**Compact two-channel DJ mixer with USB and Bluetooth player**

**Who and why**
- Beginners, teachers and party hosts who mix on a crowded desk and want one box instead of a mixer and a separate player.

**What it does**
- Two stereo line channels, each with level, treble and bass; a crossfader between them.
- Microphone, master and headphone levels; master and record outputs.
- The player can replace channel A's line input. It needs previous, play, next and pair controls, and a display.
- Microphone and headphones plug in near the user; fixed leads stay away from the hands.

**Targets**
- At most 255 x 115 x 65 mm over everything that sticks out; at most 0.75 kg without adapter.
- At least 8 mm clear between neighbouring knobs and buttons.
- Crossfader travel of 40 mm or more.
- A knob pushed with 40 N sinks less than 0.5 mm.
- Any socket takes 40 N of plugging or unplugging.
- Outside surfaces at most 25 K above the room.
- Bluetooth range of 8 m in a room.
- Feels solid and cool to the hand; scales stay readable after five years of rubbing.

**Must fit**
- 6.35 mm plugs (IEC 60603-11), RCA plugs (IEC 60268-11), USB-A sticks drawing up to 500 mA.
- Our 12 V DC, 500 mA adapter, 5.5 x 2.1 mm plug, centre positive.

**Use**
- Indoors, dry, 0 to 35 °C, several hours at a time.

**Business**
- 4,000 a year.
- Factory cost of 45 dollars at most, with tooling paid back in the first year.
- We are a small audio company with our own assembly and test benches. Nearby firms do moulding, casting, extrusion, machining, sheet work, printing, plating and circuit boards; distributors supply standard components.

The designer's answer:

## What the brief adds up to

Three controls on each of two channels, plus microphone, master and headphones, make nine knobs. Two stereo inputs and two stereo outputs make eight RCA sockets. The adapter gives at most 12 V x 0.5 A = 6 W.

The loads are 40 N down on any knob and 40 N in or out at any socket. The upper RCA row is the worst on the rear wall, as it has the longest lever to the floor.

## Fitting nine knobs and twelve sockets on a small desk

| Question | Option | Result |
|---|---|---|
| Case | Die casting | A tool of, say, 30,000 dollars adds 7.50 a unit in the first year; loses |
| | Extruded tube | The board cannot slide in: shafts rise 20 mm from it, with 10 mm below the top; loses |
| | Two folded sheets | No dedicated tool, and open for assembly; chosen |
| RCA sockets | One row | 8 x 14 = 112 mm of a 115 mm limit, with no room for power; loses |
| | Two rows of four | Chosen |
| Boards | One on the floor | Shafts and fader lever would have to be 21 mm longer; loses |
| | One under the top, small ones at front and rear | Ordinary controls fit; chosen |

The case is 100 x 205 mm. Four knobs stand in each side column, 30 mm from the centreline and 24.5 mm apart; the master stands between them. Knob skirts are 14.5 mm across, so 10 mm stays clear. The crossfader is at the front, with the buttons, display, source switch and upright USB socket behind the knobs.

## The height stack

The display is 8 mm high. With 0.5 mm of air and a 1.5 mm frame roof it needs 10 mm, so six 10 mm posts hang the main board under the cover. Below it, the front board reaches 23.2 mm above the case's underside, and the main board's lower face is at 25 mm. With the 1.6 mm board and 1.5 mm cover, the case is 38.1 mm high.

## A top that doesn't give

On posts alone, the board spans 91 mm under the master knob. As a simple beam, loaded 33.5 mm from one end, it sags about 40 x 33.5² x 57.5² / (3 x 20,000 x 31 x 91) = 0.9 mm, well over the limit. Three 25 mm pillars therefore carry the front knobs' push to the floor. Every knob now lies within 17 mm of a post or pillar.

## Plugging into the walls

Nuts clamp the jacks and DC inlet to the walls, and screws hold the RCA blocks, so their solder joints don't take the plugging force alone. The rear wall is weakest just below the inlet's axis, where openings leave about 37 mm of width. A 40 N pull on the upper row, 15 mm higher, gives 40 x 15 / (37.4 x 1.2² / 6) = 67 MPa. That is about half the yield of mild steel, if the width shares the load.

The rear wall places the rear board. Its floor screws pass 4 mm slots, with 0.5 mm of play each way, so a small folding error doesn't strain the sockets.

## Metal outside, radio inside

The cover is aluminium, for its cool touch and low mass. It weighs about 0.13 kg; in steel of the same thickness it would add 0.24 kg and take the mixer over its limit. Top and sides shed the heat without vents: 6 W / (10 W/m²K x 0.036 m²) = 17 K.

Metal shields the radio, and the display fills the largest opening. A stub antenna therefore stands outside the rear wall. Scales are engraved 0.3 mm deep, since print would wear.

## Knobs and fader cap

A solid metal knob has no give for shaft scatter, and a plastic one feels warm. Each knob is a turned aluminium shell glued over an ABS core. Two off-centre pegs set the index opposite the shaft's flat. Three ribs bite 0.12 mm, over only the last 0.9 mm of the socket, because the potentiometers bear 50 N of push or pull.

The fader travels 45 mm. Its 4 mm lever leaves nearly 2 mm at each end of the 53 mm slot, so the fader's own stops take the knocks. The cap's four gripping ribs bite only 0.05 mm, as this lever bears 30 N.

## Making 4,000 a year

| Piece | Material | Process and what it asks |
|---|---|---|
| Base | DC01 steel, 1.2 mm | Punch, fold, powder coat; reliefs beside flanges, tapped collars for thread length |
| Cover | 5052-H32 aluminium, 1.5 mm | Laser-cut and engrave flat, fold, countersink, anodise; openings clear of bends |
| Knob shell | 6061-T6 aluminium | Turn, drill, mill index, anodise; 1 mm wall |
| Knob core, fader cap, button, bezel | ABS | Injection mould; draft, no undercuts |
| Pane | Tinted acrylic, 1.5 mm | Laser-cut; saves a mould |
| Main, front and rear boards | FR4, 1.6 mm | Etch, drill, place and solder; holes to the bought parts' leads |

Potentiometers, fader, switches, display, sockets, antenna, spacers, screws and feet are bought. Twelve wires join the main and rear boards, five the main and front boards. The microphone has its own return wire, so headphone current doesn't disturb it. The supply has its own return wire too.

## Closing the box

1. Press standoffs and pillars into the base; fit the antenna.
2. Fit the rear board with its floor screws loose. Draw the sockets to the wall, then tighten the floor screws.
3. Fit the front board, jack nuts and front screws.
4. Put posts, buttons and display frame on the soldered main board. Lay the cover over them and drive six top screws.
5. Plug in both harnesses and the antenna lead, lower the top onto the pillars, and drive four side screws.
6. Push on the knobs and fader cap; stick on the feet.

## Check against the brief

- **Size:** met. 229.3 mm from jack noses to antenna, 100 mm wide, 54.6 mm from feet to knob tops.
- **Mass:** not shown yet. The drawn pieces come to about 0.66 kg; circuit components, player module and wires must fit in the 0.09 kg left.
- **Finger room:** met, 10 mm at the closest pair.
- **Crossfader travel:** met, 45 mm.
- **Knob push:** to be tested. The estimate is about 0.2 mm, but near 0.45 mm at the gain knobs if the posts hold the board less stiffly. A pillar beside each would cure that.
- **Plugging force:** to be tested. The rear wall's stress at an outer socket must still be worked out. So must the solder joints of the USB socket, which loads the main board, 12 mm from a post.
- **Surface heat:** to be tested; estimate 17 K. In a 35 °C room the case would reach 52 °C, so the parts inside need checking for hours of use.
- **Bluetooth range:** to be tested.
- **Feel and scales:** metal top and knobs, engraved scales; wear to be tested. There is no lettering, so users learn the controls by place.
- **Plugs:** met. The jacks have 6.4 mm bores, the RCA barrels are 8.3 mm across, and the DC bore is 5.8 mm. The USB mouth of 12.5 x 5.1 mm takes a 12 x 4.5 mm plug.
- **Adapter:** to be tested; estimate 0.42 A with 500 mA at the USB port.
- **Cost:** not costed. Folded sheet, a laser-cut pane and standard bought parts serve it, but quotes must show 45 dollars with the moulds spread over 4,000.

**Weak spots still open**
- Both push-on fits need a trial on the first mouldings. Knobs should go on with 34 to 48 N, close to the 50 N limit. A fader lever 0.1 mm too thin loses all its bite, and one 0.05 mm too thick may need more than 30 N. The bites must be matched to the makers' tolerances before release.
- The buttons lie loose and may rattle, and their sockets have no draft. They need soft pads and drafted sockets.
- The fader cap has sharp inside corners, to be rounded before tooling.
- There is little room for a robot's driver at the rear screws; plan a slim hand driver.
- The small boards have no conveyor rails, so their panels must add them.

design.py (build123d, millimetres) builds the pieces and their assembly, and ends with product, the parts list, where each made piece names the folder of its shop programs. Its other words: bodies: what moves as one, the first standing still; joins: how the copies of a body hold; joints: a tree, each at 0 in the pose drawn; holds_by: the pair that keeps a setting, or hand, or load; stops: copies that meet at the end of a range; cables: drawn only; order: each copy with the way it comes from, and how far; show: about six seconds of the product at work; yearly: how many are made in a year; spec: the ratings, loads, sizes and flows of such a product. Part 1 of 2:

FILE: design.py
"""Two-channel DJ mixer with USB and Bluetooth player."""
from math import radians, tan

from build123d import *


# Case; heights count from its underside, lengths from its front edge
COVER_T, COVER_R, COVER_SIDE, COVER_CORNER = 1.5, 2.5, 37, 1.5
PILLAR_H, BOARD_T, POST_H, POST_AF = 25, 1.6, 10, 5  # the main board lies on pillars and hangs on posts
WIDTH, LENGTH, HEIGHT = 100, 205, PILLAR_H + BOARD_T + POST_H + COVER_T
UNDER_TOP, INSIDE = HEIGHT - COVER_T, WIDTH / 2 - COVER_T
BASE_T, BASE_R = 1.2, 1.2
SEAM, WALL_SET = 0.5, 0.5  # the end walls stand clear of the cover and behind its edge
WALL_W, WALL_H, WALL_CORNER = 2 * (INSIDE - SEAM), UNDER_TOP - SEAM, COVER_R - SEAM
FRONT_IN, REAR_IN = WALL_SET + BASE_T, LENGTH - WALL_SET - BASE_T
FLANGE_H, FLANGE_Y, RELIEF_W, RELIEF_X = 24, 10, 5, 44.5  # side flanges of the base
FLANGE_X, COLLAR_H = INSIDE - 0.3, 1.2  # they leave room for the coats and the folds' scatter, and have tapped collars
CLINCH_D, CLINCH_L = 4.2, 4  # self-clinching M3 standoffs in the floor
FOOT_D, FOOT_H = 10, 3
FEET = [(x, y) for x in (-36, 36) for y in (20, LENGTH - 20)]

# Screws
M3, M3_CLEAR, SINK_D = 3, 3.4, 5.4  # the sunk heads are undercut, lower than the cover is thick
TOP_SCREWS = [(x, y) for x in (-40, 40) for y in (20, 111, LENGTH - 20)]
SIDE_SCREW_YS, SIDE_SCREW_Z = (17.5, LENGTH - 17.5), 18
FRONT_SCREW_XS, FRONT_SCREW_Z = (-41.5, 41.5), 19
REAR_SCREWS = [(-26, 172.5), (10, 172.5), (28, 184)]  # on both sides of the rear header, and by inlet and power switch
REAR_SLOT = 4  # the rear wall places the rear board, so its screws pass slots along y that take up the fold's scatter

# Knobs: place, and where the index points, clockwise from the rear
COLUMN_X, FIRST_ROW, ROW_PITCH, MASTER_Y = 30, 51, 24.5, 53.5
ROWS = [FIRST_ROW + i * ROW_PITCH for i in range(4)]
LEVEL_POSE, SWEEP = -140, 300
KNOBS = {
    "mic": (-COLUMN_X, ROWS[0], LEVEL_POSE), "master": (0, MASTER_Y, LEVEL_POSE), "cue": (COLUMN_X, ROWS[0], LEVEL_POSE),
    "gain A": (-COLUMN_X, ROWS[3], LEVEL_POSE), "gain B": (COLUMN_X, ROWS[3], LEVEL_POSE),
    "low A": (-COLUMN_X, ROWS[1], 0), "high A": (-COLUMN_X, ROWS[2], 0), "low B": (COLUMN_X, ROWS[1], 0), "high B": (COLUMN_X, ROWS[2], 0),
}
LEVELS, TONES = ["master", "cue", "gain A", "gain B"], ["low A", "high A", "low B", "high B"]
PILLARS = [(-COLUMN_X, 59), (0, MASTER_Y), (COLUMN_X, 59)]  # they take a push on the knobs to the floor
KNOB_HOLE, KNOB_D, KNOB_H, KNOB_EDGE = 15.5, 12.5, 15, 0.4
SKIRT_D, SKIRT_LAND, SKIRT_H = 14.5, 1, 3.5
INDEX_FROM, INDEX_DEPTH = 4, 0.35
KNOB_BORE, KNOB_BORE_DEPTH, LEAD_IN = 10.5, 11.5, 0.3
CORE_H, CORE_ROOF, GLUE_GAP, CORE_DRAFT = 10, 1.5, 0.15, 0.7
GATE_FLAT = 4.4  # from the core's axis, on its thick side; the gate's vestige stays clear of the shell's bore
PEG_D, PEG_H, PEG_HOLE, PEG_DEPTH = 2.3, 1.8, 2.5, 2.2  # two pegs key the core to the shell, one way only
PEGS = [Vector(3.1, 0).rotate(Axis.Z, angle) for angle in (210, 330)]
SHAFT_D, SHAFT_FLAT, SHAFT_H = 6, 4.5, 20  # 6 mm flatted potentiometer shaft
SOCKET_PLAY, RIB_R, RIB_BITE = 0.1, 0.35, 0.15  # push-on sockets grip by crush ribs
KNOB_BITE, RIB_LAND, RIB_LEAD = 0.12, 0.9, 0.05  # a knob's ribs bite only on a short land, as a potentiometer bears only 50 N of push or pull
POT_H, DUAL_POT_BODY, MONO_POT_BODY = 7, (12.3, 13), (9.8, 12)
DRAFT = 1

# Engraved scales; a dial's ticks are (from, to, radial width)
ENGRAVE, DIAL_R, LINE_W = 0.3, 8.6, 0.3
LEVEL_TICKS = [(-136, -126, 1.5), (-114, -84, 1.5), (-72, -33, 1.8), (-21, 24, 2.1), (36, 84, 2.55), (96, 136, 3)]
TONE_TICKS = [(-148, -125, 1.2), (-112, -82, 1.5), (-67, -32, 1.8), (-20, 20, 2.1), (32, 67, 1.8), (82, 112, 1.5), (125, 148, 1.2)]
WEDGE_L, WEDGE_Y, WEDGE_H, WEDGE_STEPS = 49, 2.5, 4.5, 9

# Crossfader
FADER_Y, TRAVEL, SLOT_L, SLOT_W = 20, 45, 53, 2.6
FADER_L, FADER_W, FADER_H = 60, 9, 6.5
LEVER_W, LEVER_T, LEVER_H = 4, 1.2, 12.5
CAP_L, CAP_W, CAP_H, CAP_GAP = 19.5, 15, 9, 0.7
CAP_RIDGE, CAP_TOE, CAP_SCOOP, CAP_LEAN = 6, 2, 7.5, 3
CAP_WALL, CAP_BOSS = 1.4, 1.2
CAP_BITE = 0.05  # the cap's ribs bite less than a knob's, as the lever bears only 30 N of push or pull

# Player row: source switch, display and USB socket; buttons in front of it
PLAYER_Y, SWITCH_X, USB_X = 176, -32.5, 32
SWITCH_SLOT, SWITCH_TRAVEL, SLIDER, SLIDER_PROUD = (12, 4.8), 4, (5.5, 4), 1.7
SWITCH_L, SWITCH_W, SWITCH_H = 15, 7, 7
USB_HOLE, USB_H = (15, 7.2), 10
DISPLAY_HOLE, VIEW = (37, 18), (28, 13)
WINDOWS = [(SWITCH_X, SWITCH_SLOT), (0, DISPLAY_HOLE), (USB_X, USB_HOLE)]
BEZEL, BEZEL_WALL, BEZEL_PLAY, BEZEL_LEAD = (40, 21), 1.5, 0.3, 10  # the display locates its skirt; its rim leans in by 10 degrees to find the window
PANE, PANE_T, PANE_CORNER = (34, 15), 1.5, 1
LCD, LCD_H = (36, 17), 8
BUTTON_Y, BUTTON_PITCH = 151, 20
BUTTONS = {name: ((i - 1.5) * BUTTON_PITCH, BUTTON_Y) for i, name in enumerate(("previous", "play", "next", "pair"))}
BUTTON_HOLE, BUTTON_R, BUTTON_PROUD, PLAY = (10, 8), 2.5, 2, 0.25
BUTTON_FLANGE, BUTTON_FLOAT, BUTTON_SOCKET = 1, 0.5, 4.2  # a button lies loose on its plunger and centres itself in the cover
TACT_H, PLUNGER_D, PLUNGER_H, STROKE = 3.5, 3.5, 12, 0.25
LED_AT, LED_HOLE, LED_PROUD = (0, ROWS[1]), 3.6, 2.5

# Front sockets, for 6.35 mm plugs (IEC 60603-11)
JACK_XS, JACK_Z, JACK_BORE, JACK_THREAD, JACK_NOSE = (-23, 23), 15.3, 6.4, 11, 8.5
JACK_COLLAR_D, JACK_COLLAR_L, JACK_MOUTH, CONTACT, CONTACT_SET = 10, 3.5, 8.5, (3, 0.5, 6), 3.5
NUT_AF, NUT_H, NUT_FLANGE_D, NUT_FLANGE_H = 14, 4.5, 17, 1.2
JACK_HOLE, JACK_DEPTH = 11.5, 25

# Rear wall: RCA sockets (IEC 60268-11), a 5.5 x 2.1 mm DC inlet, the power switch and the radio's antenna
RCA_XS, RCA_PITCH, RCA_BLOCK, RCA_HOLE = (-29, 0), 14, (28, 10, 27), 10
RCA_D, RCA_L, RCA_SEAT = 8.3, 9.5, 6
DC_X, DC_AXIS, DC_HOLE = 21.5, 6.5, 8.5
DC_BUSH_D, DC_BUSH_L, DC_NUT_AF, PANEL_NUT_H = 8, 4.5, 10, 2
POWER_X, POWER_SLOT, POWER_PROUD = 36, (11, 5), 3
ANTENNA_X, ANTENNA_Z, ANTENNA_D, ANTENNA_L = POWER_X, 22.5, 8, 18
STUD_D, STUD_L, STUD_HOLE, STUD_NUT_AF = 6, 6, 6.4, 8

# Circuit boards: (x0, y0, x1, y1), heights and harness headers
BOARD_CORNER, BOARD_HOLE, LEAD_L, LEAD_PLAY = 2, 3.2, BOARD_T + 1, 0.3
MAIN_BOARD, FRONT_BOARD, REAR_BOARD = (-45, 12, 45, 190), (-46, 3.5, 46, 23.2), (-44, 167, 44, REAR_IN - 0.5)
MAIN_TOP, REAR_TOP, FRONT_FACE = PILLAR_H + BOARD_T, CLINCH_L + BOARD_T, FRONT_IN + JACK_DEPTH
RCA_Z, POWER_Z = REAR_TOP + RCA_PITCH, REAR_TOP + SWITCH_W / 2
HEADER_PITCH, HEADER_H, LOOP_HIGH, LOOP_LOW = 2, 6, 14, 4
REAR_HARNESS = ["+12V", "DC_RETURN", "LINE_A_L", "LINE_A_R", "LINE_B_L", "LINE_B_R", "GND", "MASTER_L", "MASTER_R", "RECORD_L", "RECORD_R", "GND"]
FRONT_HARNESS = ["MIC", "MIC_RETURN", "GND", "PHONES_L", "PHONES_R"]
MAIN_TO_REAR, MAIN_TO_FRONT, REAR_HEADER, FRONT_HEADER = (0, 160), (0, 66), (-8, 172.5), (0, 8)
ANTENNA_SOCKET = (-2, 139.5)  # under the player module

# Leads of the soldered units: (x, y, diameter)
DUAL_POT_PINS = [(x, -11, 0.7) for x in (-3, -5, 5, -1, 1, 3)] + [(x, 0, 2.2) for x in (-5.8, 5.8)]
MONO_POT_PINS = [(x, -7.5, 0.7) for x in (-2.5, 0, 2.5)] + [(x, -0.5, 1.8) for x in (-4.4, 4.4)]
FADER_PINS = [(x, y, 0.9) for y in (-1.75, 1.75) for x in (-29.25, -26.75, 29.25)] + [(s * x, y, 1.4) for s in (-1, 1) for x, y in ((25.1, -4.2), (23.9, 4.2))]
SWITCH_PINS = [(x, y, 0.7) for y in (-1.6, 1.6) for x in (-SWITCH_TRAVEL, 0, SWITCH_TRAVEL)]
POWER_PINS = [(x, -SWITCH_H / 2, 0.9) for x in (-SWITCH_TRAVEL, 0, SWITCH_TRAVEL)] + [(x, -SWITCH_H + 1.5, 1.2) for x in (-6, 6)]
TACT_PINS = [(x, y, 0.7) for y in (2.25, -2.25) for x in (-3.25, 3.25)]
USB_PINS = [(x, 0, 0.6) for x in (-3.5, -1, 1, 3.5)] + [(x, 2, 1.2) for x in (-5.9, 5.9)]
LCD_PINS = [(2.54 * (i - 2.5), 6.5, 0.7) for i in range(6)]
LED_PINS = [(-1.27, 0, 0.6), (1.27, 0, 0.6)]
JACK_PINS = [(-5, 3, 1.2), (5, 3, 1.2), (0, -5, 1.2)]
RCA_PINS = [(x + dx, y, 1) for x in (-RCA_PITCH / 2, RCA_PITCH / 2) for dx, y in ((-3, -8), (3, -8), (0, -4))]
DC_PINS = [(0, -13.7, 1.3), (0, -7.7, 1.3), (-4.7, -10.7, 1.3)]

MAIN_UNITS = {
    **{name: ((x, y), MONO_POT_PINS if name == "mic" else DUAL_POT_PINS) for name, (x, y, _) in KNOBS.items()},
    **{name: (at, TACT_PINS) for name, at in BUTTONS.items()},
    "fader": ((0, FADER_Y), FADER_PINS), "source": ((SWITCH_X, PLAYER_Y), SWITCH_PINS), "usb": ((USB_X, PLAYER_Y), USB_PINS),
    "lcd": ((0, PLAYER_Y), LCD_PINS), "led": (LED_AT, LED_PINS),
}
FRONT_UNITS = {name: ((x, JACK_Z), JACK_PINS) for name, x in zip(("mic", "phones"), JACK_XS)}
REAR_UNITS = {"inputs": ((RCA_XS[0], REAR_IN), RCA_PINS), "outputs": ((RCA_XS[1], REAR_IN), RCA_PINS),
              "dc": ((DC_X, REAR_IN), DC_PINS), "power": ((POWER_X, REAR_IN), POWER_PINS)}
FRONT_SCREWS = [(x, FRONT_SCREW_Z) for x in FRONT_SCREW_XS]
RCA_AXES = [(x + dx, RCA_Z + dz) for x in RCA_XS for dx in (-RCA_PITCH / 2, RCA_PITCH / 2) for dz in (-RCA_PITCH / 2, RCA_PITCH / 2)]

UP, DOWN = (Align.CENTER, Align.CENTER, Align.MIN), (Align.CENTER, Align.CENTER, Align.MAX)
CUT = Mode.SUBTRACT


def dial(ticks):
    """The ticks round one knob."""
    with BuildSketch() as scale:
        for start, end, width in ticks:
            with BuildLine():
                inner = CenterArc((0, 0), DIAL_R, 90 - end, end - start)
                outer = CenterArc((0, 0), DIAL_R + width, 90 - end, end - start)
                Line(inner @ 0, outer @ 0)
                Line(inner @ 1, outer @ 1)
            make_face()
    return scale.sketch


def wedge_lines():
    """The crossfader's scale about the middle of its slot: two wedges with their ticks."""
    left, right = (-WEDGE_L / 2, WEDGE_Y), (WEDGE_L / 2, WEDGE_Y)
    feet = [left[0] + WEDGE_L * i / WEDGE_STEPS for i in range(WEDGE_STEPS - 1)]
    lines = [(left, right), (right, (left[0], WEDGE_Y + WEDGE_H))]
    lines += [((x, WEDGE_Y), (x, WEDGE_Y + WEDGE_H * (right[0] - x) / WEDGE_L)) for x in feet]
    return [[(side * x, side * y) for x, y in line] for side in (1, -1) for line in lines]


def channel(width, height, thickness, radius):
    """The section of a sheet folded to a U, standing on y = 0."""
    with BuildSketch() as section:
        for inset, mode in ((0, Mode.ADD), (thickness, CUT)):
            with Locations((0, height)):
                RectangleRounded(width - 2 * inset, 2 * (height - inset), radius + thickness - inset, mode=mode)
        split(bisect_by=Plane.XZ.offset(-height))
    return section.sketch


def drafted(length, width, corner, height, angle=DRAFT):
    """A block with round corners that narrows upward."""
    with BuildPart() as block:
        with BuildSketch():
            Rectangle(length, width)
        extrude(amount=height, taper=angle)
        fillet(block.edges().group_by(Axis.Z)[1], corner)
    return block.part


def make_cover():
    with BuildPart() as cover:
        with BuildSketch(Plane.XZ):
            with Locations(Location((0, HEIGHT), 180)):
                add(channel(WIDTH, COVER_SIDE, COVER_T, COVER_R))
        extrude(amount=-LENGTH)
        fillet(cover.edges().filter_by(Axis.X).group_by(Axis.Z)[0], COVER_CORNER)
        top = Plane.XY.offset(HEIGHT)
        with BuildSketch(top):
            with Locations(*[k[:2] for k in KNOBS.values()]):
                Circle(KNOB_HOLE / 2)
            with Locations(*BUTTONS.values()):
                RectangleRounded(*BUTTON_HOLE, BUTTON_R)
            for x, size in WINDOWS:
                with Locations((x, PLAYER_Y)):
                    Rectangle(*size)
            with Locations((0, FADER_Y)):
                SlotOverall(SLOT_L, SLOT_W)
            with Locations(LED_AT):
                Circle(LED_HOLE / 2)
        extrude(amount=-COVER_T, mode=CUT)
        with BuildSketch(top):
            for x, y, pose in KNOBS.values():
                with Locations((x, y)):
                    add(dial(LEVEL_TICKS if pose else TONE_TICKS))
            for a, b in wedge_lines():
                with Locations((0, FADER_Y)):
                    SlotCenterPoint((Vector(a) + Vector(b)) / 2, b, LINE_W)
        extrude(amount=-ENGRAVE, mode=CUT)
        with Locations(*top_screws(), *side_screws()):
            CounterSinkHole(M3_CLEAR / 2, SINK_D / 2, COVER_T, 90)
    return cover.part


def top_screws():
    return [Pos(x, y, HEIGHT) for x, y in TOP_SCREWS]


def side_screws():
    return [Location((side * WIDTH / 2, y, SIDE_SCREW_Z), (0, side * 90, 0)) for side in (-1, 1) for y in SIDE_SCREW_YS]


def wall_holes():
    """(x, z, diameter) in the front wall, and in the rear wall."""
    front = [(x, JACK_Z, JACK_HOLE) for x in JACK_XS] + [(x, z, M3_CLEAR) for x, z in FRONT_SCREWS]
    rear = [(x, z, RCA_HOLE) for x, z in RCA_AXES] + [(x, RCA_Z, M3_CLEAR) for x in RCA_XS]
    return front, rear + [(DC_X, REAR_TOP + DC_AXIS, DC_HOLE), (ANTENNA_X, ANTENNA_Z, STUD_HOLE)]


def make_base():
    with BuildPart() as base:
        with BuildSketch(Plane.YZ):
            with Locations((LENGTH / 2, 0)):
                add(channel(LENGTH - 2 * WALL_SET, WALL_H, BASE_T, BASE_R))
        extrude(amount=WALL_W / 2, both=True)
        fillet(base.edges().filter_by(Axis.Y).group_by(Axis.Z)[-1], WALL_CORNER)
        with Locations(*[(side * (RELIEF_X + WIDTH / 2), LENGTH / 2) for side in (-1, 1)]):
            Box(WIDTH, LENGTH - 2 * (FLANGE_Y - RELIEF_W), BASE_T, align=UP, mode=CUT)
        with BuildSketch(Plane.XZ.offset(-FLANGE_Y)):
            add(channel(2 * FLANGE_X, FLANGE_H, BASE_T, BASE_R))
        extrude(amount=2 * FLANGE_Y - LENGTH)
        with Locations(*[screw * Pos(0, 0, FLANGE_X - WIDTH / 2) for screw in side_screws()]):
            Cylinder((M3 + BASE_T) / 2, BASE_T + COLLAR_H, align=DOWN)
            Hole(M3 / 2, BASE_T + COLLAR_H)
        with Locations(*PILLARS, *REAR_SCREWS):
            Hole(CLINCH_D / 2, BASE_T)
        with Locations((POWER_X, REAR_IN, POWER_Z)):
            Box(POWER_SLOT[0], 2 * BASE_T, POWER_SLOT[1], mode=CUT)
        for y, holes in zip((WALL_SET, REAR_IN), wall_holes()):
            with BuildSketch(Plane.XZ.offset(-y)):
                for x, z, d in holes:
                    with Locations((x, z)):
                        Circle(d / 2)
            extrude(amount=-BASE_T, mode=CUT)
    return base.part


def make_knob_shell():
    r, skirt, bore = KNOB_D / 2, SKIRT_D / 2, KNOB_BORE / 2
    with BuildPart() as shell:
        with BuildSketch(Plane.XZ):
            Polygon((bore + LEAD_IN, 0), (skirt, 0), (skirt, SKIRT_LAND), (r, SKIRT_H), (r, KNOB_H - KNOB_EDGE), (r - KNOB_EDGE, KNOB_H),
                    (0, KNOB_H), (0, KNOB_BORE_DEPTH), (bore, KNOB_BORE_DEPTH), (bore, LEAD_IN), align=None)
        revolve(axis=Axis.Z)
        with BuildSketch(Plane.XZ.offset(-INDEX_FROM)):
            with Locations((0, KNOB_H)):
                RegularPolygon(INDEX_DEPTH, 4)
        extrude(amount=-r, mode=CUT)
        with Locations((0, INDEX_FROM, KNOB_H)):
            Cone(0, INDEX_DEPTH, INDEX_DEPTH, align=DOWN, mode=CUT)
        with Locations((0, 0, KNOB_BORE_DEPTH)), Locations(*PEGS):
            Cylinder(PEG_HOLE / 2, PEG_DEPTH, align=UP, mode=CUT)
    return shell.part


def flatted(more=0):
    """The shaft's section; the flat lies opposite the index."""
    with BuildSketch() as section:
        Circle((SHAFT_D + more) / 2)
        split(bisect_by=Plane.XZ.offset(SHAFT_FLAT - SHAFT_D / 2 + more / 2), keep=Keep.BOTTOM)
    return section.sketch


def crush_rib(depth):
    """A rib that touches at a socket's mouth and bites toward its floor; the face that it grips lies at x = 0, the wall toward +x."""
    with BuildPart() as rib:
        with Locations((RIB_R - RIB_BITE, 0)):
            Cone(RIB_R - RIB_BITE, RIB_R, depth, align=UP)
    return rib.part


def knob_rib(depth):
    """A rib that guides the shaft from the socket's mouth, and ramps up to its land at the floor; it lies as a crush rib does."""
    touch, land = RIB_R - RIB_BITE, depth - RIB_LAND
    with BuildPart() as rib:
        with BuildSketch(Plane.XZ):
            with Locations((touch, 0)):
                Polygon((0, 0), (touch - RIB_LEAD, 0), (touch, land - LEAD_IN), (touch + KNOB_BITE, land), (touch + KNOB_BITE, depth), (0, depth), align=None)
        revolve(axis=Axis((touch, 0, 0), (0, 0, 1)))
    return rib.part


def make_knob_core():
    r, slope, depth = (KNOB_BORE - GLUE_GAP) / 2, tan(radians(CORE_DRAFT)), CORE_H - CORE_ROOF
    nose = r - CORE_H * slope
    with BuildPart() as core:
        with BuildSketch(Plane.XZ):
            Polygon((0, 0), (r, 0), (nose, CORE_H - 2 * LEAD_IN), (nose - 2 * LEAD_IN, CORE_H), (0, CORE_H), align=None)
        revolve(axis=Axis.Z)
        with BuildSketch(Plane.YZ):  # flat for the gate
            Polygon((-r, 0), (-GATE_FLAT, 0), (CORE_H * slope - GATE_FLAT, CORE_H), (-r, CORE_H), align=None)
        extrude(amount=r, both=True, mode=CUT)
        with Locations((0, 0, CORE_H)), Locations(*PEGS):
            Cone(PEG_D / 2, PEG_D / 2 - PEG_H * slope, PEG_H, align=UP)
        chamfer(core.edges().group_by(Axis.Z)[-1], LEAD_IN)
        for z, more in ((0, SOCKET_PLAY + 2 * depth * slope), (depth, SOCKET_PLAY)):
            with BuildSketch(Plane.XY.offset(z)):
                add(flatted(more))
        loft(mode=CUT)
        for angle, reach in ((30, SHAFT_D / 2), (150, SHAFT_D / 2), (270, SHAFT_FLAT - SHAFT_D / 2)):
            with Locations(Rot(Z=angle) * Pos(reach, 0)):
                add(knob_rib(depth))
    return core.part


def cap_form(inset):
    """The fader cap's outside, or the room inside its wall: a block with two hollow flanks."""
    scoop = RadiusArc((CAP_L / 2, CAP_TOE), (CAP_RIDGE / 2, CAP_H), CAP_SCOOP, mode=Mode.PRIVATE).arc_center
    with BuildPart() as form:
        add(drafted(CAP_L - 2 * inset, CAP_W - 2 * inset, 0.8, CAP_H - inset, CAP_LEAN))
        with BuildSketch(Plane.XZ):
            with Locations((scoop.X, scoop.Y), (-scoop.X, scoop.Y)):
                Circle(CAP_SCOOP + inset)
        extrude(amount=CAP_W, both=True, mode=CUT)
    return form.part

def make_fader_cap():
    outside, inside, depth = cap_form(0), cap_form(CAP_WALL), MAIN_TOP + FADER_H + LEVER_H - HEIGHT - CAP_GAP
    boss = drafted(LEVER_W + 2 * CAP_BOSS + 0.3, LEVER_T + 2 * CAP_BOSS + 0.3, 0.8, CAP_H).mirror(Plane.XY.offset(CAP_H / 2))
    with BuildPart() as cap:
        add(outside)
        fillet([e for e in cap.edges() if e.bounding_box().min.Z > CAP_TOE / 2], 0.4)
        with BuildSketch(Plane.XZ):  # index groove
            with Locations((0, CAP_H + 0.4)):
                Circle(0.7)
        extrude(amount=CAP_W, both=True, mode=CUT)
        add(inside - boss, mode=CUT)  # cored round the lever's boss
        with BuildSketch(Plane.XY.offset(depth)):  # the lever's socket keeps its play at the floor and opens toward the mouth
            Rectangle(LEVER_W + 2 * SOCKET_PLAY, LEVER_T + 2 * SOCKET_PLAY)
        extrude(amount=-depth, taper=-CORE_DRAFT, mode=CUT)
        with Locations(*[Rot(Z=angle) * Pos(LEVER_T / 2 + RIB_BITE - CAP_BITE, side * LEVER_W / 4) for angle in (90, 270) for side in (-1, 1)]):
            add(crush_rib(depth))  # set back, so that they grip the lever's faces only near the floor
        with PolarLocations(LEVER_W / 2 + RIB_BITE, 2):
            add(crush_rib(depth))  # these only touch its edges, and take the push along the slot
    return cap.part


BUTTON_Z = UNDER_TOP - BUTTON_FLOAT - BUTTON_FLANGE
BUTTON_H = HEIGHT + BUTTON_PROUD - BUTTON_Z


def make_button():
    length, width = BUTTON_HOLE
    with BuildPart() as button:
        add(drafted(length - 2 * PLAY, width - 2 * PLAY, BUTTON_R - PLAY, BUTTON_H))
        fillet(button.edges().group_by(Axis.Z)[-1], 0.8)
        with BuildSketch():  # flange under the cover
            RectangleRounded(length + 2 * BUTTON_FLANGE, width + 2 * BUTTON_FLANGE, BUTTON_R + BUTTON_FLANGE)
        extrude(amount=BUTTON_FLANGE)
        Cylinder(BUTTON_SOCKET / 2, MAIN_TOP + PLUNGER_H - BUTTON_Z, align=UP, mode=CUT)
    return button.part


def make_bezel():
    with BuildPart() as bezel:
        add(drafted(*BEZEL, 2, POST_H))  # skirt that stands on the board
        with BuildSketch(Plane.XY.offset(POST_H)):
            RectangleRounded(*[s - BEZEL_PLAY for s in DISPLAY_HOLE], 0.6)
        extrude(amount=COVER_T, taper=BEZEL_LEAD)
        add(drafted(*[s - 2 * BEZEL_WALL for s in BEZEL], 0.8, POST_H - BEZEL_WALL), mode=CUT)
        fillet(bezel.edges(Select.LAST).group_by(Axis.Z)[-1], 0.5)
        with BuildSketch(Plane.XY.offset(POST_H)):  # the pane lies flush, on a ledge
            RectangleRounded(*[s + BEZEL_PLAY for s in PANE], PANE_CORNER)
        extrude(amount=PANE_T, taper=-DRAFT, mode=CUT)
        with BuildSketch(Plane.XY.offset(POST_H)):
            RectangleRounded(*VIEW, 0.4)
        extrude(amount=-BEZEL_WALL, taper=-DRAFT, mode=CUT)
    return bezel.part


def make_pane():
    with BuildPart() as pane:
        with BuildSketch():
            RectangleRounded(*PANE, PANE_CORNER)
        extrude(amount=PANE_T)
    return pane.part


def bare_board(outline, units, screws):
    x0, y0, x1, y1 = outline
    with BuildPart() as board:
        with BuildSketch():
            with Locations(((x0 + x1) / 2, (y0 + y1) / 2)):
                RectangleRounded(x1 - x0, y1 - y0, BOARD_CORNER)
            holes = [(x + u, y + v, d + LEAD_PLAY) for (x, y), pins in units.values() for u, v, d in pins]
            for x, y, d in holes + [(x, y, BOARD_HOLE) for x, y in screws]:
                with Locations((x, y)):
                    Circle(d / 2, mode=CUT)
        extrude(amount=BOARD_T)
    return board.part


def make_main_board():
    return bare_board(MAIN_BOARD, MAIN_UNITS, TOP_SCREWS)


def make_front_board():
    return bare_board(FRONT_BOARD, FRONT_UNITS, FRONT_SCREWS)


def make_rear_board():
    with BuildPart() as board:
        add(bare_board(REAR_BOARD, REAR_UNITS, []))
        with BuildSketch():
            with Locations(*REAR_SCREWS):
                SlotOverall(REAR_SLOT, BOARD_HOLE, rotation=90)
        extrude(amount=BOARD_T, mode=CUT)
    return board.part


# Bought units for the boards, which lie at z = 0
def leads(pins):
    with BuildPart() as row:
        for x, y, d in pins:
            with Locations((x, y)):
                Cylinder(d / 2, LEAD_L, align=DOWN)
    return row.part


def make_pot(body, pins):
    with BuildPart() as pot:
        Box(*body, POT_H, align=UP)
        with Locations((0, pins[0][1] - 0.5)):  # terminal strip
            Box(body[0], 5.5, 3, align=(Align.CENTER, Align.MIN, Align.MIN))
        with Locations((0, 0, POT_H)):
            Hole(SHAFT_D / 2 + 0.03, POT_H - 1)
        add(leads(pins))
    return pot.part


def make_pot_shaft():
    with BuildPart() as shaft:
        with Locations((0, 0, 1)):
            Cylinder(SHAFT_D / 2, SHAFT_H - CORE_H - 1, align=UP)
        with BuildSketch(Plane.XY.offset(SHAFT_H)):
            add(flatted())
        extrude(amount=-CORE_H)
    return shaft.part


def make_fader():
    with BuildPart() as fader:
        Box(FADER_L, FADER_W, FADER_H, align=UP)
        with Locations((0, 0, 2)):
            Box(TRAVEL + 10, 6.1, FADER_H - 3.4, align=UP, mode=CUT)
            Box(TRAVEL + LEVER_W + 1, LEVER_T + 0.4, FADER_H, align=UP, mode=CUT)
        add(leads(FADER_PINS))
    return fader.part


def make_fader_lever():
    with BuildPart() as lever:
        with Locations((0, 0, 2)):
            Box(10, 6, FADER_H - 3.5, align=UP)
            Box(LEVER_W, LEVER_T, FADER_H + LEVER_H - 2, align=UP)
    return lever.part


def switch_case():
    with BuildPart() as case:
        Box(SWITCH_L, SWITCH_W, SWITCH_H, align=UP)
        with Locations((0, 0, 2)):
            Box(SLIDER[0] + SWITCH_TRAVEL + 3, SLIDER[1] + 1.1, 4.1, align=UP, mode=CUT)
            Box(SLIDER[0] + SWITCH_TRAVEL + 0.4, SLIDER[1] + 0.2, SWITCH_H, align=UP, mode=CUT)
    return case.part


def make_source_switch():
    with BuildPart() as switch:
        add([switch_case(), *leads(SWITCH_PINS).solids()])
    return switch.part


def make_power_switch():
    with BuildPart() as switch:
        add([Location((0, -SWITCH_H, SWITCH_W / 2), (-90, 0, 0)) * switch_case(), *leads(POWER_PINS).solids()])
    return switch.part


def make_slider(top):
    length, width = SLIDER
    with BuildPart() as slider:
        with BuildSketch(Plane.XZ):
            with BuildLine():
                crown = ThreePointArc((-length / 2, top - 0.8), (0, top), (length / 2, top - 0.8))
                Polyline(crown @ 1, (length / 2, 2), (-length / 2, 2), crown @ 0)
            make_face()
            with Locations(*[crown @ (i / 5) for i in range(1, 5)]):  # grip ribs
                RegularPolygon(0.4, 4, mode=CUT)
        extrude(amount=width / 2, both=True)
        with Locations((0, 0, 2)):
            Box(length + 3, width + 1, 4, align=UP)
    return slider.part


def make_tact_switch():
    with BuildPart() as switch:
        Box(6, 6, TACT_H, align=UP)
        with GridLocations(6.5, 4.5, 2, 2):
            Box(0.8, 0.8, 1.5, align=UP)
        with Locations((0, 0, 1.5 - STROKE)):
            Cylinder(PLUNGER_D / 2 + 0.55, 1.5 + STROKE, align=UP, mode=CUT)
            Cylinder(PLUNGER_D / 2 + 0.05, TACT_H, align=UP, mode=CUT)
        add(leads(TACT_PINS))
    return switch.part


def make_tact_plunger():
    with BuildPart() as plunger:
        with Locations((0, 0, 1.5)):
            Cylinder(PLUNGER_D / 2 + 0.5, 1.5, align=UP)
            Cylinder(PLUNGER_D / 2, PLUNGER_H - 1.5, align=UP)
    return plunger.part


def make_usb_socket():
    with BuildPart() as socket:
        with BuildSketch():
            RectangleRounded(13.1, 5.7, 0.6)
        extrude(amount=USB_H)
        with Locations((0, 0, USB_H)):
            Box(11, 6.8, 0.5, align=DOWN)  # flared lips
            Box(14.4, 3.6, 0.5, align=DOWN)
            Box(12.5, 5.1, 8.8, align=DOWN, mode=CUT)  # USB 2.0 Standard-A mouth
        with Locations((0, 1.1)):
            Box(11.1, 1.8, USB_H - 0.6, align=UP)  # tongue
        add(leads(USB_PINS))
    return socket.part


def make_lcd():
    with BuildPart() as lcd:
        Box(*LCD, LCD_H, align=UP)
        add(leads(LCD_PINS))
    return lcd.part


def make_led():
    with BuildPart() as led:
        Cylinder(1.5, HEIGHT + LED_PROUD - MAIN_TOP, align=UP)
        fillet(led.edges().sort_by(Axis.Z)[-1], 1.45)
        Cylinder(2, POST_H - 0.5, align=UP)
        add(leads(LED_PINS))
    return led.part


def make_jack():
    with BuildPart() as jack:
        Box(16, 15, JACK_DEPTH, align=UP)
        with Locations((0, 0, JACK_DEPTH)):
            Cylinder(JACK_THREAD / 2, JACK_NOSE - JACK_COLLAR_L, align=UP)
            Cylinder(JACK_COLLAR_D / 2, JACK_NOSE, align=UP)
        fillet(jack.edges().sort_by(Axis.Z)[-1], 0.4)
        with Locations((0, 0, JACK_DEPTH + JACK_NOSE)):
            CounterSinkHole(JACK_BORE / 2, JACK_MOUTH / 2, 31.5, 90)
        with Locations((0, 0, JACK_DEPTH + JACK_NOSE - CONTACT_SET)):  # window for the sleeve's spring
            Box(CONTACT[0], JACK_BORE / 2 + CONTACT[1], CONTACT[2], align=(Align.CENTER, Align.MAX, Align.MAX), mode=CUT)
        add(leads(JACK_PINS))
    return jack.part


def make_jack_contact():
    with BuildPart() as contact:
        with Locations((0, -JACK_BORE / 2, JACK_DEPTH + JACK_NOSE - CONTACT_SET)):
            Box(*CONTACT, align=(Align.CENTER, Align.MAX, Align.MAX))
    return contact.part


def make_jack_nut():
    with BuildPart() as nut:
        with BuildSketch():
            RegularPolygon(NUT_AF / 2, 6, major_radius=False)
        extrude(amount=NUT_H)
        chamfer(nut.edges().group_by(Axis.Z)[-1], 0.3)
        Cylinder(NUT_FLANGE_D / 2, NUT_FLANGE_H, align=UP)
        Hole(JACK_THREAD / 2)
    return nut.part


def make_rca_block():
    with BuildPart() as block:
        Box(*RCA_BLOCK, align=(Align.CENTER, Align.MAX, Align.MIN))
        with Locations(Location((0, 0, RCA_PITCH), (-90, 0, 0))):
            Hole(1.15, RCA_BLOCK[1])
            with GridLocations(RCA_PITCH, RCA_PITCH, 2, 2):
                Hole(RCA_D / 2, RCA_SEAT)
        add(leads(RCA_PINS))
    return block.part


def make_rca_barrel():
    with BuildPart() as barrel:
        Cylinder(RCA_D / 2, RCA_L, align=UP)
        Cylinder(RCA_D / 2, RCA_SEAT, align=DOWN)
        chamfer(barrel.edges().sort_by(Axis.Z)[-1], 0.4)
        Hole(1.65)
    return barrel.part


def make_dc_inlet():
    with BuildPart() as inlet:
        Box(9, 14.5, 11, align=(Align.CENTER, Align.MAX, Align.MIN))
        with Locations(Location((0, 0, DC_AXIS), (-90, 0, 0))):
            Cylinder(DC_BUSH_D / 2, DC_BUSH_L, align=UP)  # its nut passes the plug's forces to the wall
            with Locations((0, 0, DC_BUSH_L)):
                Hole(2.9, 10)
            with Locations((0, 0, DC_BUSH_L - 1)):
                Cylinder(1, 10, align=DOWN)
        add(leads(DC_PINS))
    return inlet.part


def make_antenna():
    with BuildPart() as antenna:
        Cylinder(ANTENNA_D / 2, ANTENNA_L, align=UP)
        fillet(antenna.edges().sort_by(Axis.Z)[-1], 3)
        Cylinder(STUD_D / 2, STUD_L, align=DOWN)
    return antenna.part


def make_panel_nut(d, across_flats):
    with BuildPart() as nut:
        with BuildSketch():
            RegularPolygon(across_flats / 2, 6, major_radius=False)
            Circle(d / 2, mode=CUT)
        extrude(amount=PANEL_NUT_H)
    return nut.part


# Bought fasteners and feet
def make_clinch_standoff(length):
    with BuildPart() as standoff:  # its hexagon head sinks flush into the sheet and is left out
        Cylinder(CLINCH_D / 2, length, align=UP)
        Hole(M3 / 2)
        chamfer(standoff.edges().filter_by(GeomType.CIRCLE).sort_by(SortBy.RADIUS)[:2], LEAD_IN)
    return standoff.part


def make_post(length):
    with BuildPart() as post:
        with BuildSketch():
            RegularPolygon(POST_AF / 2, 6, major_radius=False, rotation=30)
            Circle(M3 / 2, mode=CUT)
        extrude(amount=length)
        chamfer(post.edges().filter_by(GeomType.CIRCLE), LEAD_IN)
    return post.part


def cross_recess(top):
    with BuildPart() as recess:
        with BuildSketch(Plane.XZ):
            Polygon((-1.5, top), (-0.4, top - 1.6), (0.4, top - 1.6), (1.5, top), align=None)
        arm = extrude(amount=0.35, both=True)
        add(arm.rotate(Axis.Z, 90))
    return recess.part


def make_sunk_screw(length):
    with BuildPart() as screw:
        Cylinder(M3 / 2, length, align=DOWN)
        Cone(M3 / 2, SINK_D / 2, (SINK_D - M3) / 2, align=DOWN)
        add(cross_recess(0), mode=CUT)
    return screw.part


def make_pan_screw(d, length, head_d):
    with BuildPart() as screw:
        Cylinder(head_d / 2, 2.4, align=UP)
        fillet(screw.edges().sort_by(Axis.Z)[-1], 1.2)
        Cylinder(d / 2, length, align=DOWN)
        add(cross_recess(2.4), mode=CUT)
    return screw.part


def make_foot():
    with BuildPart() as foot:
        Cone(FOOT_D / 2 - 0.8, FOOT_D / 2, FOOT_H, align=DOWN)
    return foot.part


def at(x=0, y=0, z=0, turn=(0, 0, 0)):
    """A place in the case, which stands on its feet."""
    return Location((x, y, z + FOOT_H), turn)


def on_main(unit):
    return at(*MAIN_UNITS[unit][0], MAIN_TOP)


FORWARD, BACKWARD, DOWNWARD = (90, 0, 0), (-90, 0, 0), (180, 0, 0)
CORE_Z = MAIN_TOP + SHAFT_H + CORE_ROOF - CORE_H
SHELL_Z = CORE_Z + CORE_H - KNOB_BORE_DEPTH

if __name__ == "__main__":
    shell, core, shaft, dual_pot = make_knob_shell(), make_knob_core(), make_pot_shaft(), make_pot(DUAL_POT_BODY, DUAL_POT_PINS)
    button, tact, plunger = make_button(), make_tact_switch(), make_tact_plunger()
    jack, contact, nut, block, barrel = make_jack(), make_jack_contact(), make_jack_nut(), make_rca_block(), make_rca_barrel()
    post, spacer, foot = make_post(POST_H), make_post(JACK_DEPTH), make_foot()
    standoff, pillar = make_clinch_standoff(CLINCH_L), make_clinch_standoff(PILLAR_H)
    top_screw, side_screw = make_sunk_screw(6), make_sunk_screw(4)
    pan_screw, rear_screw, block_screw = make_pan_screw(M3, 6, 5.6), make_pan_screw(M3, 5, 5.6), make_pan_screw(2.9, 9.5, 5.5)
    assembly = Compound(children=[
        at() * make_base(),  # Base-1
        *[at(x, y) * standoff for x, y in REAR_SCREWS],  # Clinch standoff
        *[at(x, y) * pillar for x, y in PILLARS],  # Pillar
        at() * make_cover(),  # Cover-1
        *[at(x, y) * foot for x, y in FEET],  # Foot
        at(z=MAIN_TOP - BOARD_T) * make_main_board(),  # Main board-1
        *[at(x, y, MAIN_TOP) * post for x, y in TOP_SCREWS],  # Post
        *[at(x, y, MAIN_TOP - BOARD_T, DOWNWARD) * pan_screw for x, y in TOP_SCREWS],  # Board screw
        *[at() * place * top_screw for place in top_screws()],  # Top screw
        *[at() * place * side_screw for place in side_screws()],  # Side screw
        on_main("mic") * make_pot(MONO_POT_BODY, MONO_POT_PINS),  # Mic pot-1
        at(*KNOBS["mic"][:2], MAIN_TOP, (0, 0, -LEVEL_POSE)) * shaft,  # Mic pot shaft-1
        *[on_main(name) * dual_pot for name in LEVELS],  # Pot
        *[on_main(name) * Rot(Z=-LEVEL_POSE) * shaft for name in LEVELS],  # Pot shaft
        *[on_main(name) * dual_pot for name in TONES],  # Tone pot
        *[on_main(name) * shaft for name in TONES],  # Tone pot shaft
        *[at(x, y, CORE_Z, (0, 0, -pose)) * core for x, y, pose in KNOBS.values()],  # Knob core
        *[at(x, y, SHELL_Z, (0, 0, -pose)) * shell for x, y, pose in KNOBS.values()],  # Knob shell
        on_main("fader") * make_fader(),  # Fader-1
        on_main("fader") * make_fader_lever(),  # Fader lever-1
        at(0, FADER_Y, HEIGHT + CAP_GAP) * make_fader_cap(),  # Fader cap-1
        on_main("source") * make_source_switch(),  # Source switch-1
        on_main("source") * Pos(SWITCH_TRAVEL / 2, 0) * make_slider(HEIGHT + SLIDER_PROUD - MAIN_TOP),  # Source slider-1
        *[on_main(name) * tact for name in BUTTONS],  # Tactile switch
        *[on_main(name) * plunger for name in BUTTONS],  # Plunger
        *[at(x, y, BUTTON_Z) * button for x, y in BUTTONS.values()],  # Button
        on_main("usb") * make_usb_socket(),  # USB socket-1
        on_main("led") * make_led(),  # LED-1
        on_main("lcd") * make_lcd(),  # LCD-1
        on_main("lcd") * make_bezel(),  # Bezel-1
        at(0, PLAYER_Y, HEIGHT - PANE_T) * make_pane(),  # Pane-1
        at(0, FRONT_FACE + BOARD_T, 0, FORWARD) * make_front_board(),  # Front board-1
        *[at(x, FRONT_FACE, JACK_Z, FORWARD) * jack for x in JACK_XS],  # Jack
        *[at(x, FRONT_FACE, JACK_Z, FORWARD) * contact for x in JACK_XS],  # Jack contact
        *[at(x, WALL_SET, JACK_Z, FORWARD) * nut for x in JACK_XS],  # Jack nut
        *[at(x, FRONT_FACE, z, FORWARD) * spacer for x, z in FRONT_SCREWS],  # Spacer
        *[at(x, FRONT_FACE + BOARD_T, z, BACKWARD) * pan_screw for x, z in FRONT_SCREWS],  # Spacer screw
        *[at(x, WALL_SET, z, FORWARD) * pan_screw for x, z in FRONT_SCREWS],  # Front screw
        at(z=REAR_TOP - BOARD_T) * make_rear_board(),  # Rear board-1
        *[at(x, REAR_IN, REAR_TOP) * block for x in RCA_XS],  # RCA block
        *[at(x, REAR_IN, z, BACKWARD) * barrel for x, z in RCA_AXES],  # RCA barrel
        at(DC_X, REAR_IN, REAR_TOP) * make_dc_inlet(),  # DC inlet-1

        at(DC_X, REAR_IN + BASE_T, REAR_TOP + DC_AXIS, BACKWARD) * make_panel_nut(DC_BUSH_D, DC_NUT_AF),  # Inlet nut-1
        at(POWER_X, REAR_IN, REAR_TOP) * make_power_switch(),  # Power switch-1
        at(POWER_X - SWITCH_TRAVEL / 2, REAR_IN - SWITCH_H, POWER_Z, BACKWARD) * make_slider(SWITCH_H + BASE_T + POWER_PROUD),  # Power slider-1
        *[at(x, y, REAR_TOP) * rear_screw for x, y in REAR_SCREWS],  # Rear screw
        at(ANTENNA_X, REAR_IN + BASE_T, ANTENNA_Z, BACKWARD) * make_antenna(),  # Antenna-1
        at(ANTENNA_X, REAR_IN, ANTENNA_Z, FORWARD) * make_panel_nut(STUD_D, STUD_NUT_AF),  # Antenna nut-1
        *[at(x, REAR_IN + BASE_T, RCA_Z, BACKWARD) * block_screw for x in RCA_XS],  # Block screw
    ])


def copies(piece, count):
    return [f"{piece}-{i + 1}" for i in range(count)]


def put(names, way, travel=20):
    return {"put": names, "from": way, "travel": travel}


def thread(male, d, pitch, z0, z1):
    return [{"male": male, "d": d, "pitch": pitch, "from": [0, 0, z0], "to": [0, 0, z1]}]


def bought(name, finish, material, grams, **more):
    return {"bought": name, "finish": finish, "material": material, "grams": grams, **more}


def ways(count):
    """Where the pins of a header lie, from its middle."""
    return [(i - (count - 1) / 2) * HEADER_PITCH for i in range(count)]


def cable(finish, *points):
    return {"d": 1.2, "finish": finish, "through": [["frame", [x, y, z + FOOT_H], way] for x, y, z, way in points]}


def harness_wire(offset, header, turn, *rest):
    """One wire: down from its pin under the main board, out to the turn of its loop, and back over the floor."""
    out = REAR if turn[1] > header[1] else FRONT
    points = [(header[0] + offset, header[1], MAIN_TOP - BOARD_T - HEADER_H, BELOW), (header[0] + offset, header[1] + 6 * out[1], LOOP_HIGH, out),
              (turn[0] + offset, turn[1] - 15 * out[1], LOOP_HIGH, out), (turn[0] + offset, turn[1] - 6 * out[1], LOOP_HIGH, out),
              (turn[0] + offset, turn[1], (LOOP_HIGH + LOOP_LOW) / 2, BELOW), (turn[0] + offset, turn[1] - 6 * out[1], LOOP_LOW, [-v for v in out]), *rest]
    return cable("grey plastic", *points)


ABOVE, BELOW, FRONT, REAR = [0, 0, 1], [0, 0, -1], [0, -1, 0], [0, 1, 0]
POTS = ["Mic pot-1", *copies("Pot", 4), *copies("Tone pot", 4)]
SHAFTS = ["Mic pot shaft-1", *copies("Pot shaft", 4), *copies("Tone pot shaft", 4)]
STANDOFFS = [*copies("Clinch standoff", 3), *copies("Pillar", 3)]
CORES, SHELLS = copies("Knob core", 9), copies("Knob shell", 9)
TACTS, PLUNGERS, CAPS = copies("Tactile switch", 4), copies("Plunger", 4), copies("Button", 4)
MONO_POT, LEVEL_POT = "9 mm rotary potentiometer 50 kohm, audio taper, 300 deg", "12 mm dual rotary potentiometer 50 kohm, audio taper, 300 deg"
TONE_POT = "12 mm dual rotary potentiometer 50 kohm, linear with centre click, 300 deg"
POWER, JACK = "right-angle slide switch SPDT 30 V 2 A, detented", "6.35 mm stereo jack socket, upright, M11 x 1 nose"
FADER, SWITCH = "dual slide potentiometer 100 kohm linear, end resistance 50 ohm at most, 45 mm travel, 0.5 N", "slide switch DPDT 30 V 0.3 A, detented"
TACT, RCA = "tactile switch 6 x 6 x 12, 1.6 N, 12 V 50 mA", "four-way RCA socket block for boards"

product = {
    "name": "Two-channel DJ mixer with USB and Bluetooth player",
    "yearly": 4000,
    "pieces": {
        "Base": {"folder": "base", "material": "steel DC01", "finish": "#c4c5c7 paint"},  # silver powder coat
        "Cover": {"folder": "cover", "material": "aluminium 5052-H32", "finish": "aluminium"},
        "Knob shell": {"folder": "knob_shell", "material": "aluminium 6061-T6", "finish": "aluminium"},
        "Knob core": {"folder": "knob_core", "material": "ABS", "finish": "black plastic"},
        "Fader cap": {"folder": "fader_cap", "material": "ABS", "finish": "#2b2b2b plastic"},
        "Button": {"folder": "button", "material": "ABS", "finish": "#c9c9c9 plastic"},
        "Bezel": {"folder": "bezel", "material": "ABS", "finish": "#2b2b2b plastic"},
        "Pane": {"folder": "pane", "material": "acrylic", "finish": "#4b5062 clear plastic"},
        "Main board": {"folder": "main_board", "material": "FR4", "finish": "green plastic"},
        "Front board": {"folder": "front_board", "material": "FR4", "finish": "green plastic"},
        "Rear board": {"folder": "rear_board", "material": "FR4", "finish": "green plastic"},
        "Mic pot": bought(MONO_POT, "zinc steel", "PBT-GF30", 2),
        "Mic pot shaft": bought(MONO_POT, "black plastic", "acetal (POM)", 0.6),
        "Pot": bought(LEVEL_POT, "zinc steel", "PBT-GF30", 2.5),
        "Pot shaft": bought(LEVEL_POT, "black plastic", "acetal (POM)", 0.6),
        "Tone pot": bought(TONE_POT, "zinc steel", "PBT-GF30", 2.5),
        "Tone pot shaft": bought(TONE_POT, "black plastic", "acetal (POM)", 0.6),
        "Fader": bought(FADER, "blackened steel", "steel DC01", 8),
        "Fader lever": bought(FADER, "zinc steel", "steel DC01", 1),
        "Source switch": bought(SWITCH, "black plastic", "PA6-GF30", 1.5),
        "Source slider": bought(SWITCH, "#2b2b2b plastic", "acetal (POM)", 0.4),
        "Power switch": bought(POWER, "black plastic", "PA6-GF30", 1.5),
        "Power slider": bought(POWER, "#2b2b2b plastic", "acetal (POM)", 0.4),
        "Tactile switch": bought(TACT, "black plastic", "PA6-GF30", 0.3),
        "Plunger": bought(TACT, "black plastic", "PA6-GF30", 0.1),
        "USB socket": bought("USB-A socket, upright, 10 mm, 5 V 1.5 A", "nickel", "steel DC01", 1.5, inside="black plastic"),
        "LED": bought("red LED 3 mm 2 V 20 mA on a spacer", "#8c1c12 plastic", "PC", 0.2),
        "LCD": bought("backlit LCD module 36 x 17, serial, 5 V 20 mA", "#4b5062 plastic", "glass", 7),
        "Jack": bought(JACK, "#222222 plastic", "PA6", 7, threads=thread(True, JACK_THREAD, 1, JACK_DEPTH, JACK_DEPTH + JACK_NOSE - JACK_COLLAR_L)),
        "Jack contact": bought(JACK, "nickel", "phosphor bronze", 0.1),
        "Jack nut": bought("flanged nylon nut M11 x 1", "#222222 plastic", "PA6", 0.6, threads=thread(False, JACK_THREAD, 1, 0, NUT_H)),
        "RCA block": bought(RCA, "black plastic", "ABS", 8),
        "RCA barrel": bought(RCA, "nickel", "brass C260", 1, inside="black plastic"),
        "DC inlet": bought("DC socket 5.5 x 2.1 for boards, with M8 x 0.75 bush, 12 V 2 A", "black plastic", "PBT-GF30", 2,
                           threads=[{"male": True, "d": DC_BUSH_D, "pitch": 0.75, "from": [0, 0, DC_AXIS], "to": [0, DC_BUSH_L, DC_AXIS]}]),
        "Inlet nut": bought("panel nut M8 x 0.75", "nickel", "brass C360", 0.6, threads=thread(False, DC_BUSH_D, 0.75, 0, PANEL_NUT_H)),
        "Antenna": bought("2.4 GHz stub antenna for panels, M6 x 0.75 stud, 200 mm U.FL lead", "black plastic", "ABS", 3, threads=thread(True, STUD_D, 0.75, 0, -STUD_L)),
        "Antenna nut": bought("panel nut M6 x 0.75", "nickel", "brass C360", 0.5, threads=thread(False, STUD_D, 0.75, 0, PANEL_NUT_H)),
        "Post": bought("hexagon spacer M3 x 10, female", "brass", "brass C360", 1.3, threads=thread(False, M3, 0.5, 0, POST_H)),
        "Spacer": bought("hexagon spacer M3 x 25, female", "brass", "brass C360", 3.3, threads=thread(False, M3, 0.5, 0, JACK_DEPTH)),
        "Top screw": bought("cross-head screw M3 x 6, undercut countersunk head 5.4 x 1.2", "nickel", "steel", 0.4, threads=thread(True, M3, 0.5, -1.2, -6)),
        "Side screw": bought("cross-head screw M3 x 4, undercut countersunk head 5.4 x 1.2", "nickel", "steel", 0.3, threads=thread(True, M3, 0.5, -1.2, -4)),
        "Board screw": {"bought": "ISO7045 M3x6"},
        "Spacer screw": {"bought": "ISO7045 M3x6"},
        "Front screw": {"bought": "ISO7045 M3x6", "finish": "nickel"},
        "Rear screw": {"bought": "ISO7045 M3x5"},
        "Block screw": {"bought": "TAPPING 2.9x9.5"},
        "Clinch standoff": {"bought": "STANDOFF M3x4"},
        "Pillar": {"bought": "STANDOFF M3x25"},
        "Foot": {"bought": "FOOT 10x3"},
    },
    "bodies": {
        "frame": [],
        **{name: [shaft, core, shell] for name, shaft, core, shell in zip(KNOBS, SHAFTS, CORES, SHELLS)},
        **{name: [plunger, cap] for name, plunger, cap in zip(BUTTONS, PLUNGERS, CAPS)},
        "crossfader": ["Fader lever-1", "Fader cap-1"],
        "source": ["Source slider-1"],
        "power": ["Power slider-1"],
    },
    "joins": [
        *[[unit, "Main board-1", "solder"] for unit in [*POTS, *TACTS, "Fader-1", "Source switch-1", "USB socket-1", "LED-1", "LCD-1"]],
        *[[unit, "Front board-1", "solder"] for unit in copies("Jack", 2)],
        *[[unit, "Rear board-1", "solder"] for unit in [*copies("RCA block", 2), "DC inlet-1", "Power switch-1"]],
        *[[standoff, "Base-1", "press"] for standoff in STANDOFFS],
        *[[core, shell, "glue"] for core, shell in zip(CORES, SHELLS)],  # the pegs set the index and drive, the glue holds
        *[[shaft, core, "press"] for shaft, core in zip(SHAFTS, CORES)],  # the flat drives, the crush ribs hold
        ["Fader lever-1", "Fader cap-1", "press"],
        *[[cap, plunger, "rests"] for cap, plunger in zip(CAPS, PLUNGERS)],  # kept in by its flange under the cover
        *[[barrel, f"RCA block-{i // 4 + 1}", "press"] for i, barrel in enumerate(copies("RCA barrel", 8))],  # the block is sold with them staked in
        ["Pane-1", "Bezel-1", "glue"],  # by a frame of adhesive tape on the ledge
        *[[foot, "Base-1", "glue"] for foot in copies("Foot", 4)],  # self-adhesive
    ],
    "joints": [
        *[{"name": name, "type": "hinge", "on": "frame", "moves": name, "at": [x, y, FOOT_H + MAIN_TOP + POT_H], "axis": BELOW,
           "range": [-SWEEP / 2 - pose, SWEEP / 2 - pose], "holds_by": [shaft, pot]} for (name, (x, y, pose)), shaft, pot in zip(KNOBS.items(), SHAFTS, POTS)],
        *[{"name": name, "type": "slide", "on": "frame", "moves": name, "at": [x, y, FOOT_H + MAIN_TOP + TACT_H], "axis": BELOW,
           "range": [0, STROKE], "holds_by": "hand"} for name, (x, y) in BUTTONS.items()],  # the switch's dome pushes it back
        {"name": "crossfader", "type": "slide", "on": "frame", "moves": "crossfader", "at": [0, FADER_Y, FOOT_H + MAIN_TOP + FADER_H / 2],
         "axis": [1, 0, 0], "range": [-TRAVEL / 2, TRAVEL / 2], "holds_by": ["Fader lever-1", "Fader-1"]},
        {"name": "source", "type": "slide", "on": "frame", "moves": "source", "at": [SWITCH_X, PLAYER_Y, FOOT_H + MAIN_TOP + SWITCH_H / 2],
         "axis": [1, 0, 0], "range": [-SWITCH_TRAVEL, 0], "holds_by": ["Source slider-1", "Source switch-1"]},
        {"name": "power", "type": "slide", "on": "frame", "moves": "power", "at": [POWER_X, REAR_IN - SWITCH_H / 2, FOOT_H + POWER_Z],
         "axis": [1, 0, 0], "range": [0, SWITCH_TRAVEL], "holds_by": ["Power slider-1", "Power switch-1"]},
    ],
    "stops": [
        *[{"joint": "crossfader", "at": end, "between": ["Fader lever-1", "Fader-1"]} for end in (-TRAVEL / 2, TRAVEL / 2)],
        *[{"joint": "source", "at": end, "between": ["Source slider-1", "Source switch-1"]} for end in (-SWITCH_TRAVEL, 0)],
        *[{"joint": "power", "at": end, "between": ["Power slider-1", "Power switch-1"]} for end in (0, SWITCH_TRAVEL)],
        *[{"joint": name, "at": end, "between": [plunger, tact]} for name, plunger, tact in zip(BUTTONS, PLUNGERS, TACTS) for end in (0, STROKE)],
    ],
    "cables": [  # two harnesses and the antenna's lead, of some 200 mm, looped so that the cover can lie beside the base; their plugs are left out
        *[harness_wire(x, MAIN_TO_REAR, (REAR_HEADER[0], 85), (REAR_HEADER[0] + x, REAR_HEADER[1] - 20, LOOP_LOW, REAR),
                       (REAR_HEADER[0] + x, REAR_HEADER[1] - 6, LOOP_HIGH + 3, REAR), (REAR_HEADER[0] + x, REAR_HEADER[1], REAR_TOP + HEADER_H, BELOW))
          for x in ways(len(REAR_HARNESS))],
        *[harness_wire(x, MAIN_TO_FRONT, (22, 130), (22 + x, 75, LOOP_LOW, FRONT), (FRONT_HEADER[0] + x, FRONT_FACE + BOARD_T + HEADER_H, FRONT_HEADER[1], FRONT))
          for x in ways(len(FRONT_HARNESS))],
        cable("black plastic", (*ANTENNA_SOCKET, PILLAR_H - 2, FRONT), (12, 115, PILLAR_H - 5, FRONT), (24, 100, PILLAR_H - 5, [1, 0, 0]),
              (ANTENNA_X, 115, PILLAR_H - 5, REAR), (ANTENNA_X, 170, PILLAR_H - 5, REAR), (ANTENNA_X, REAR_IN + BASE_T - STUD_L, ANTENNA_Z, REAR)),
    ],
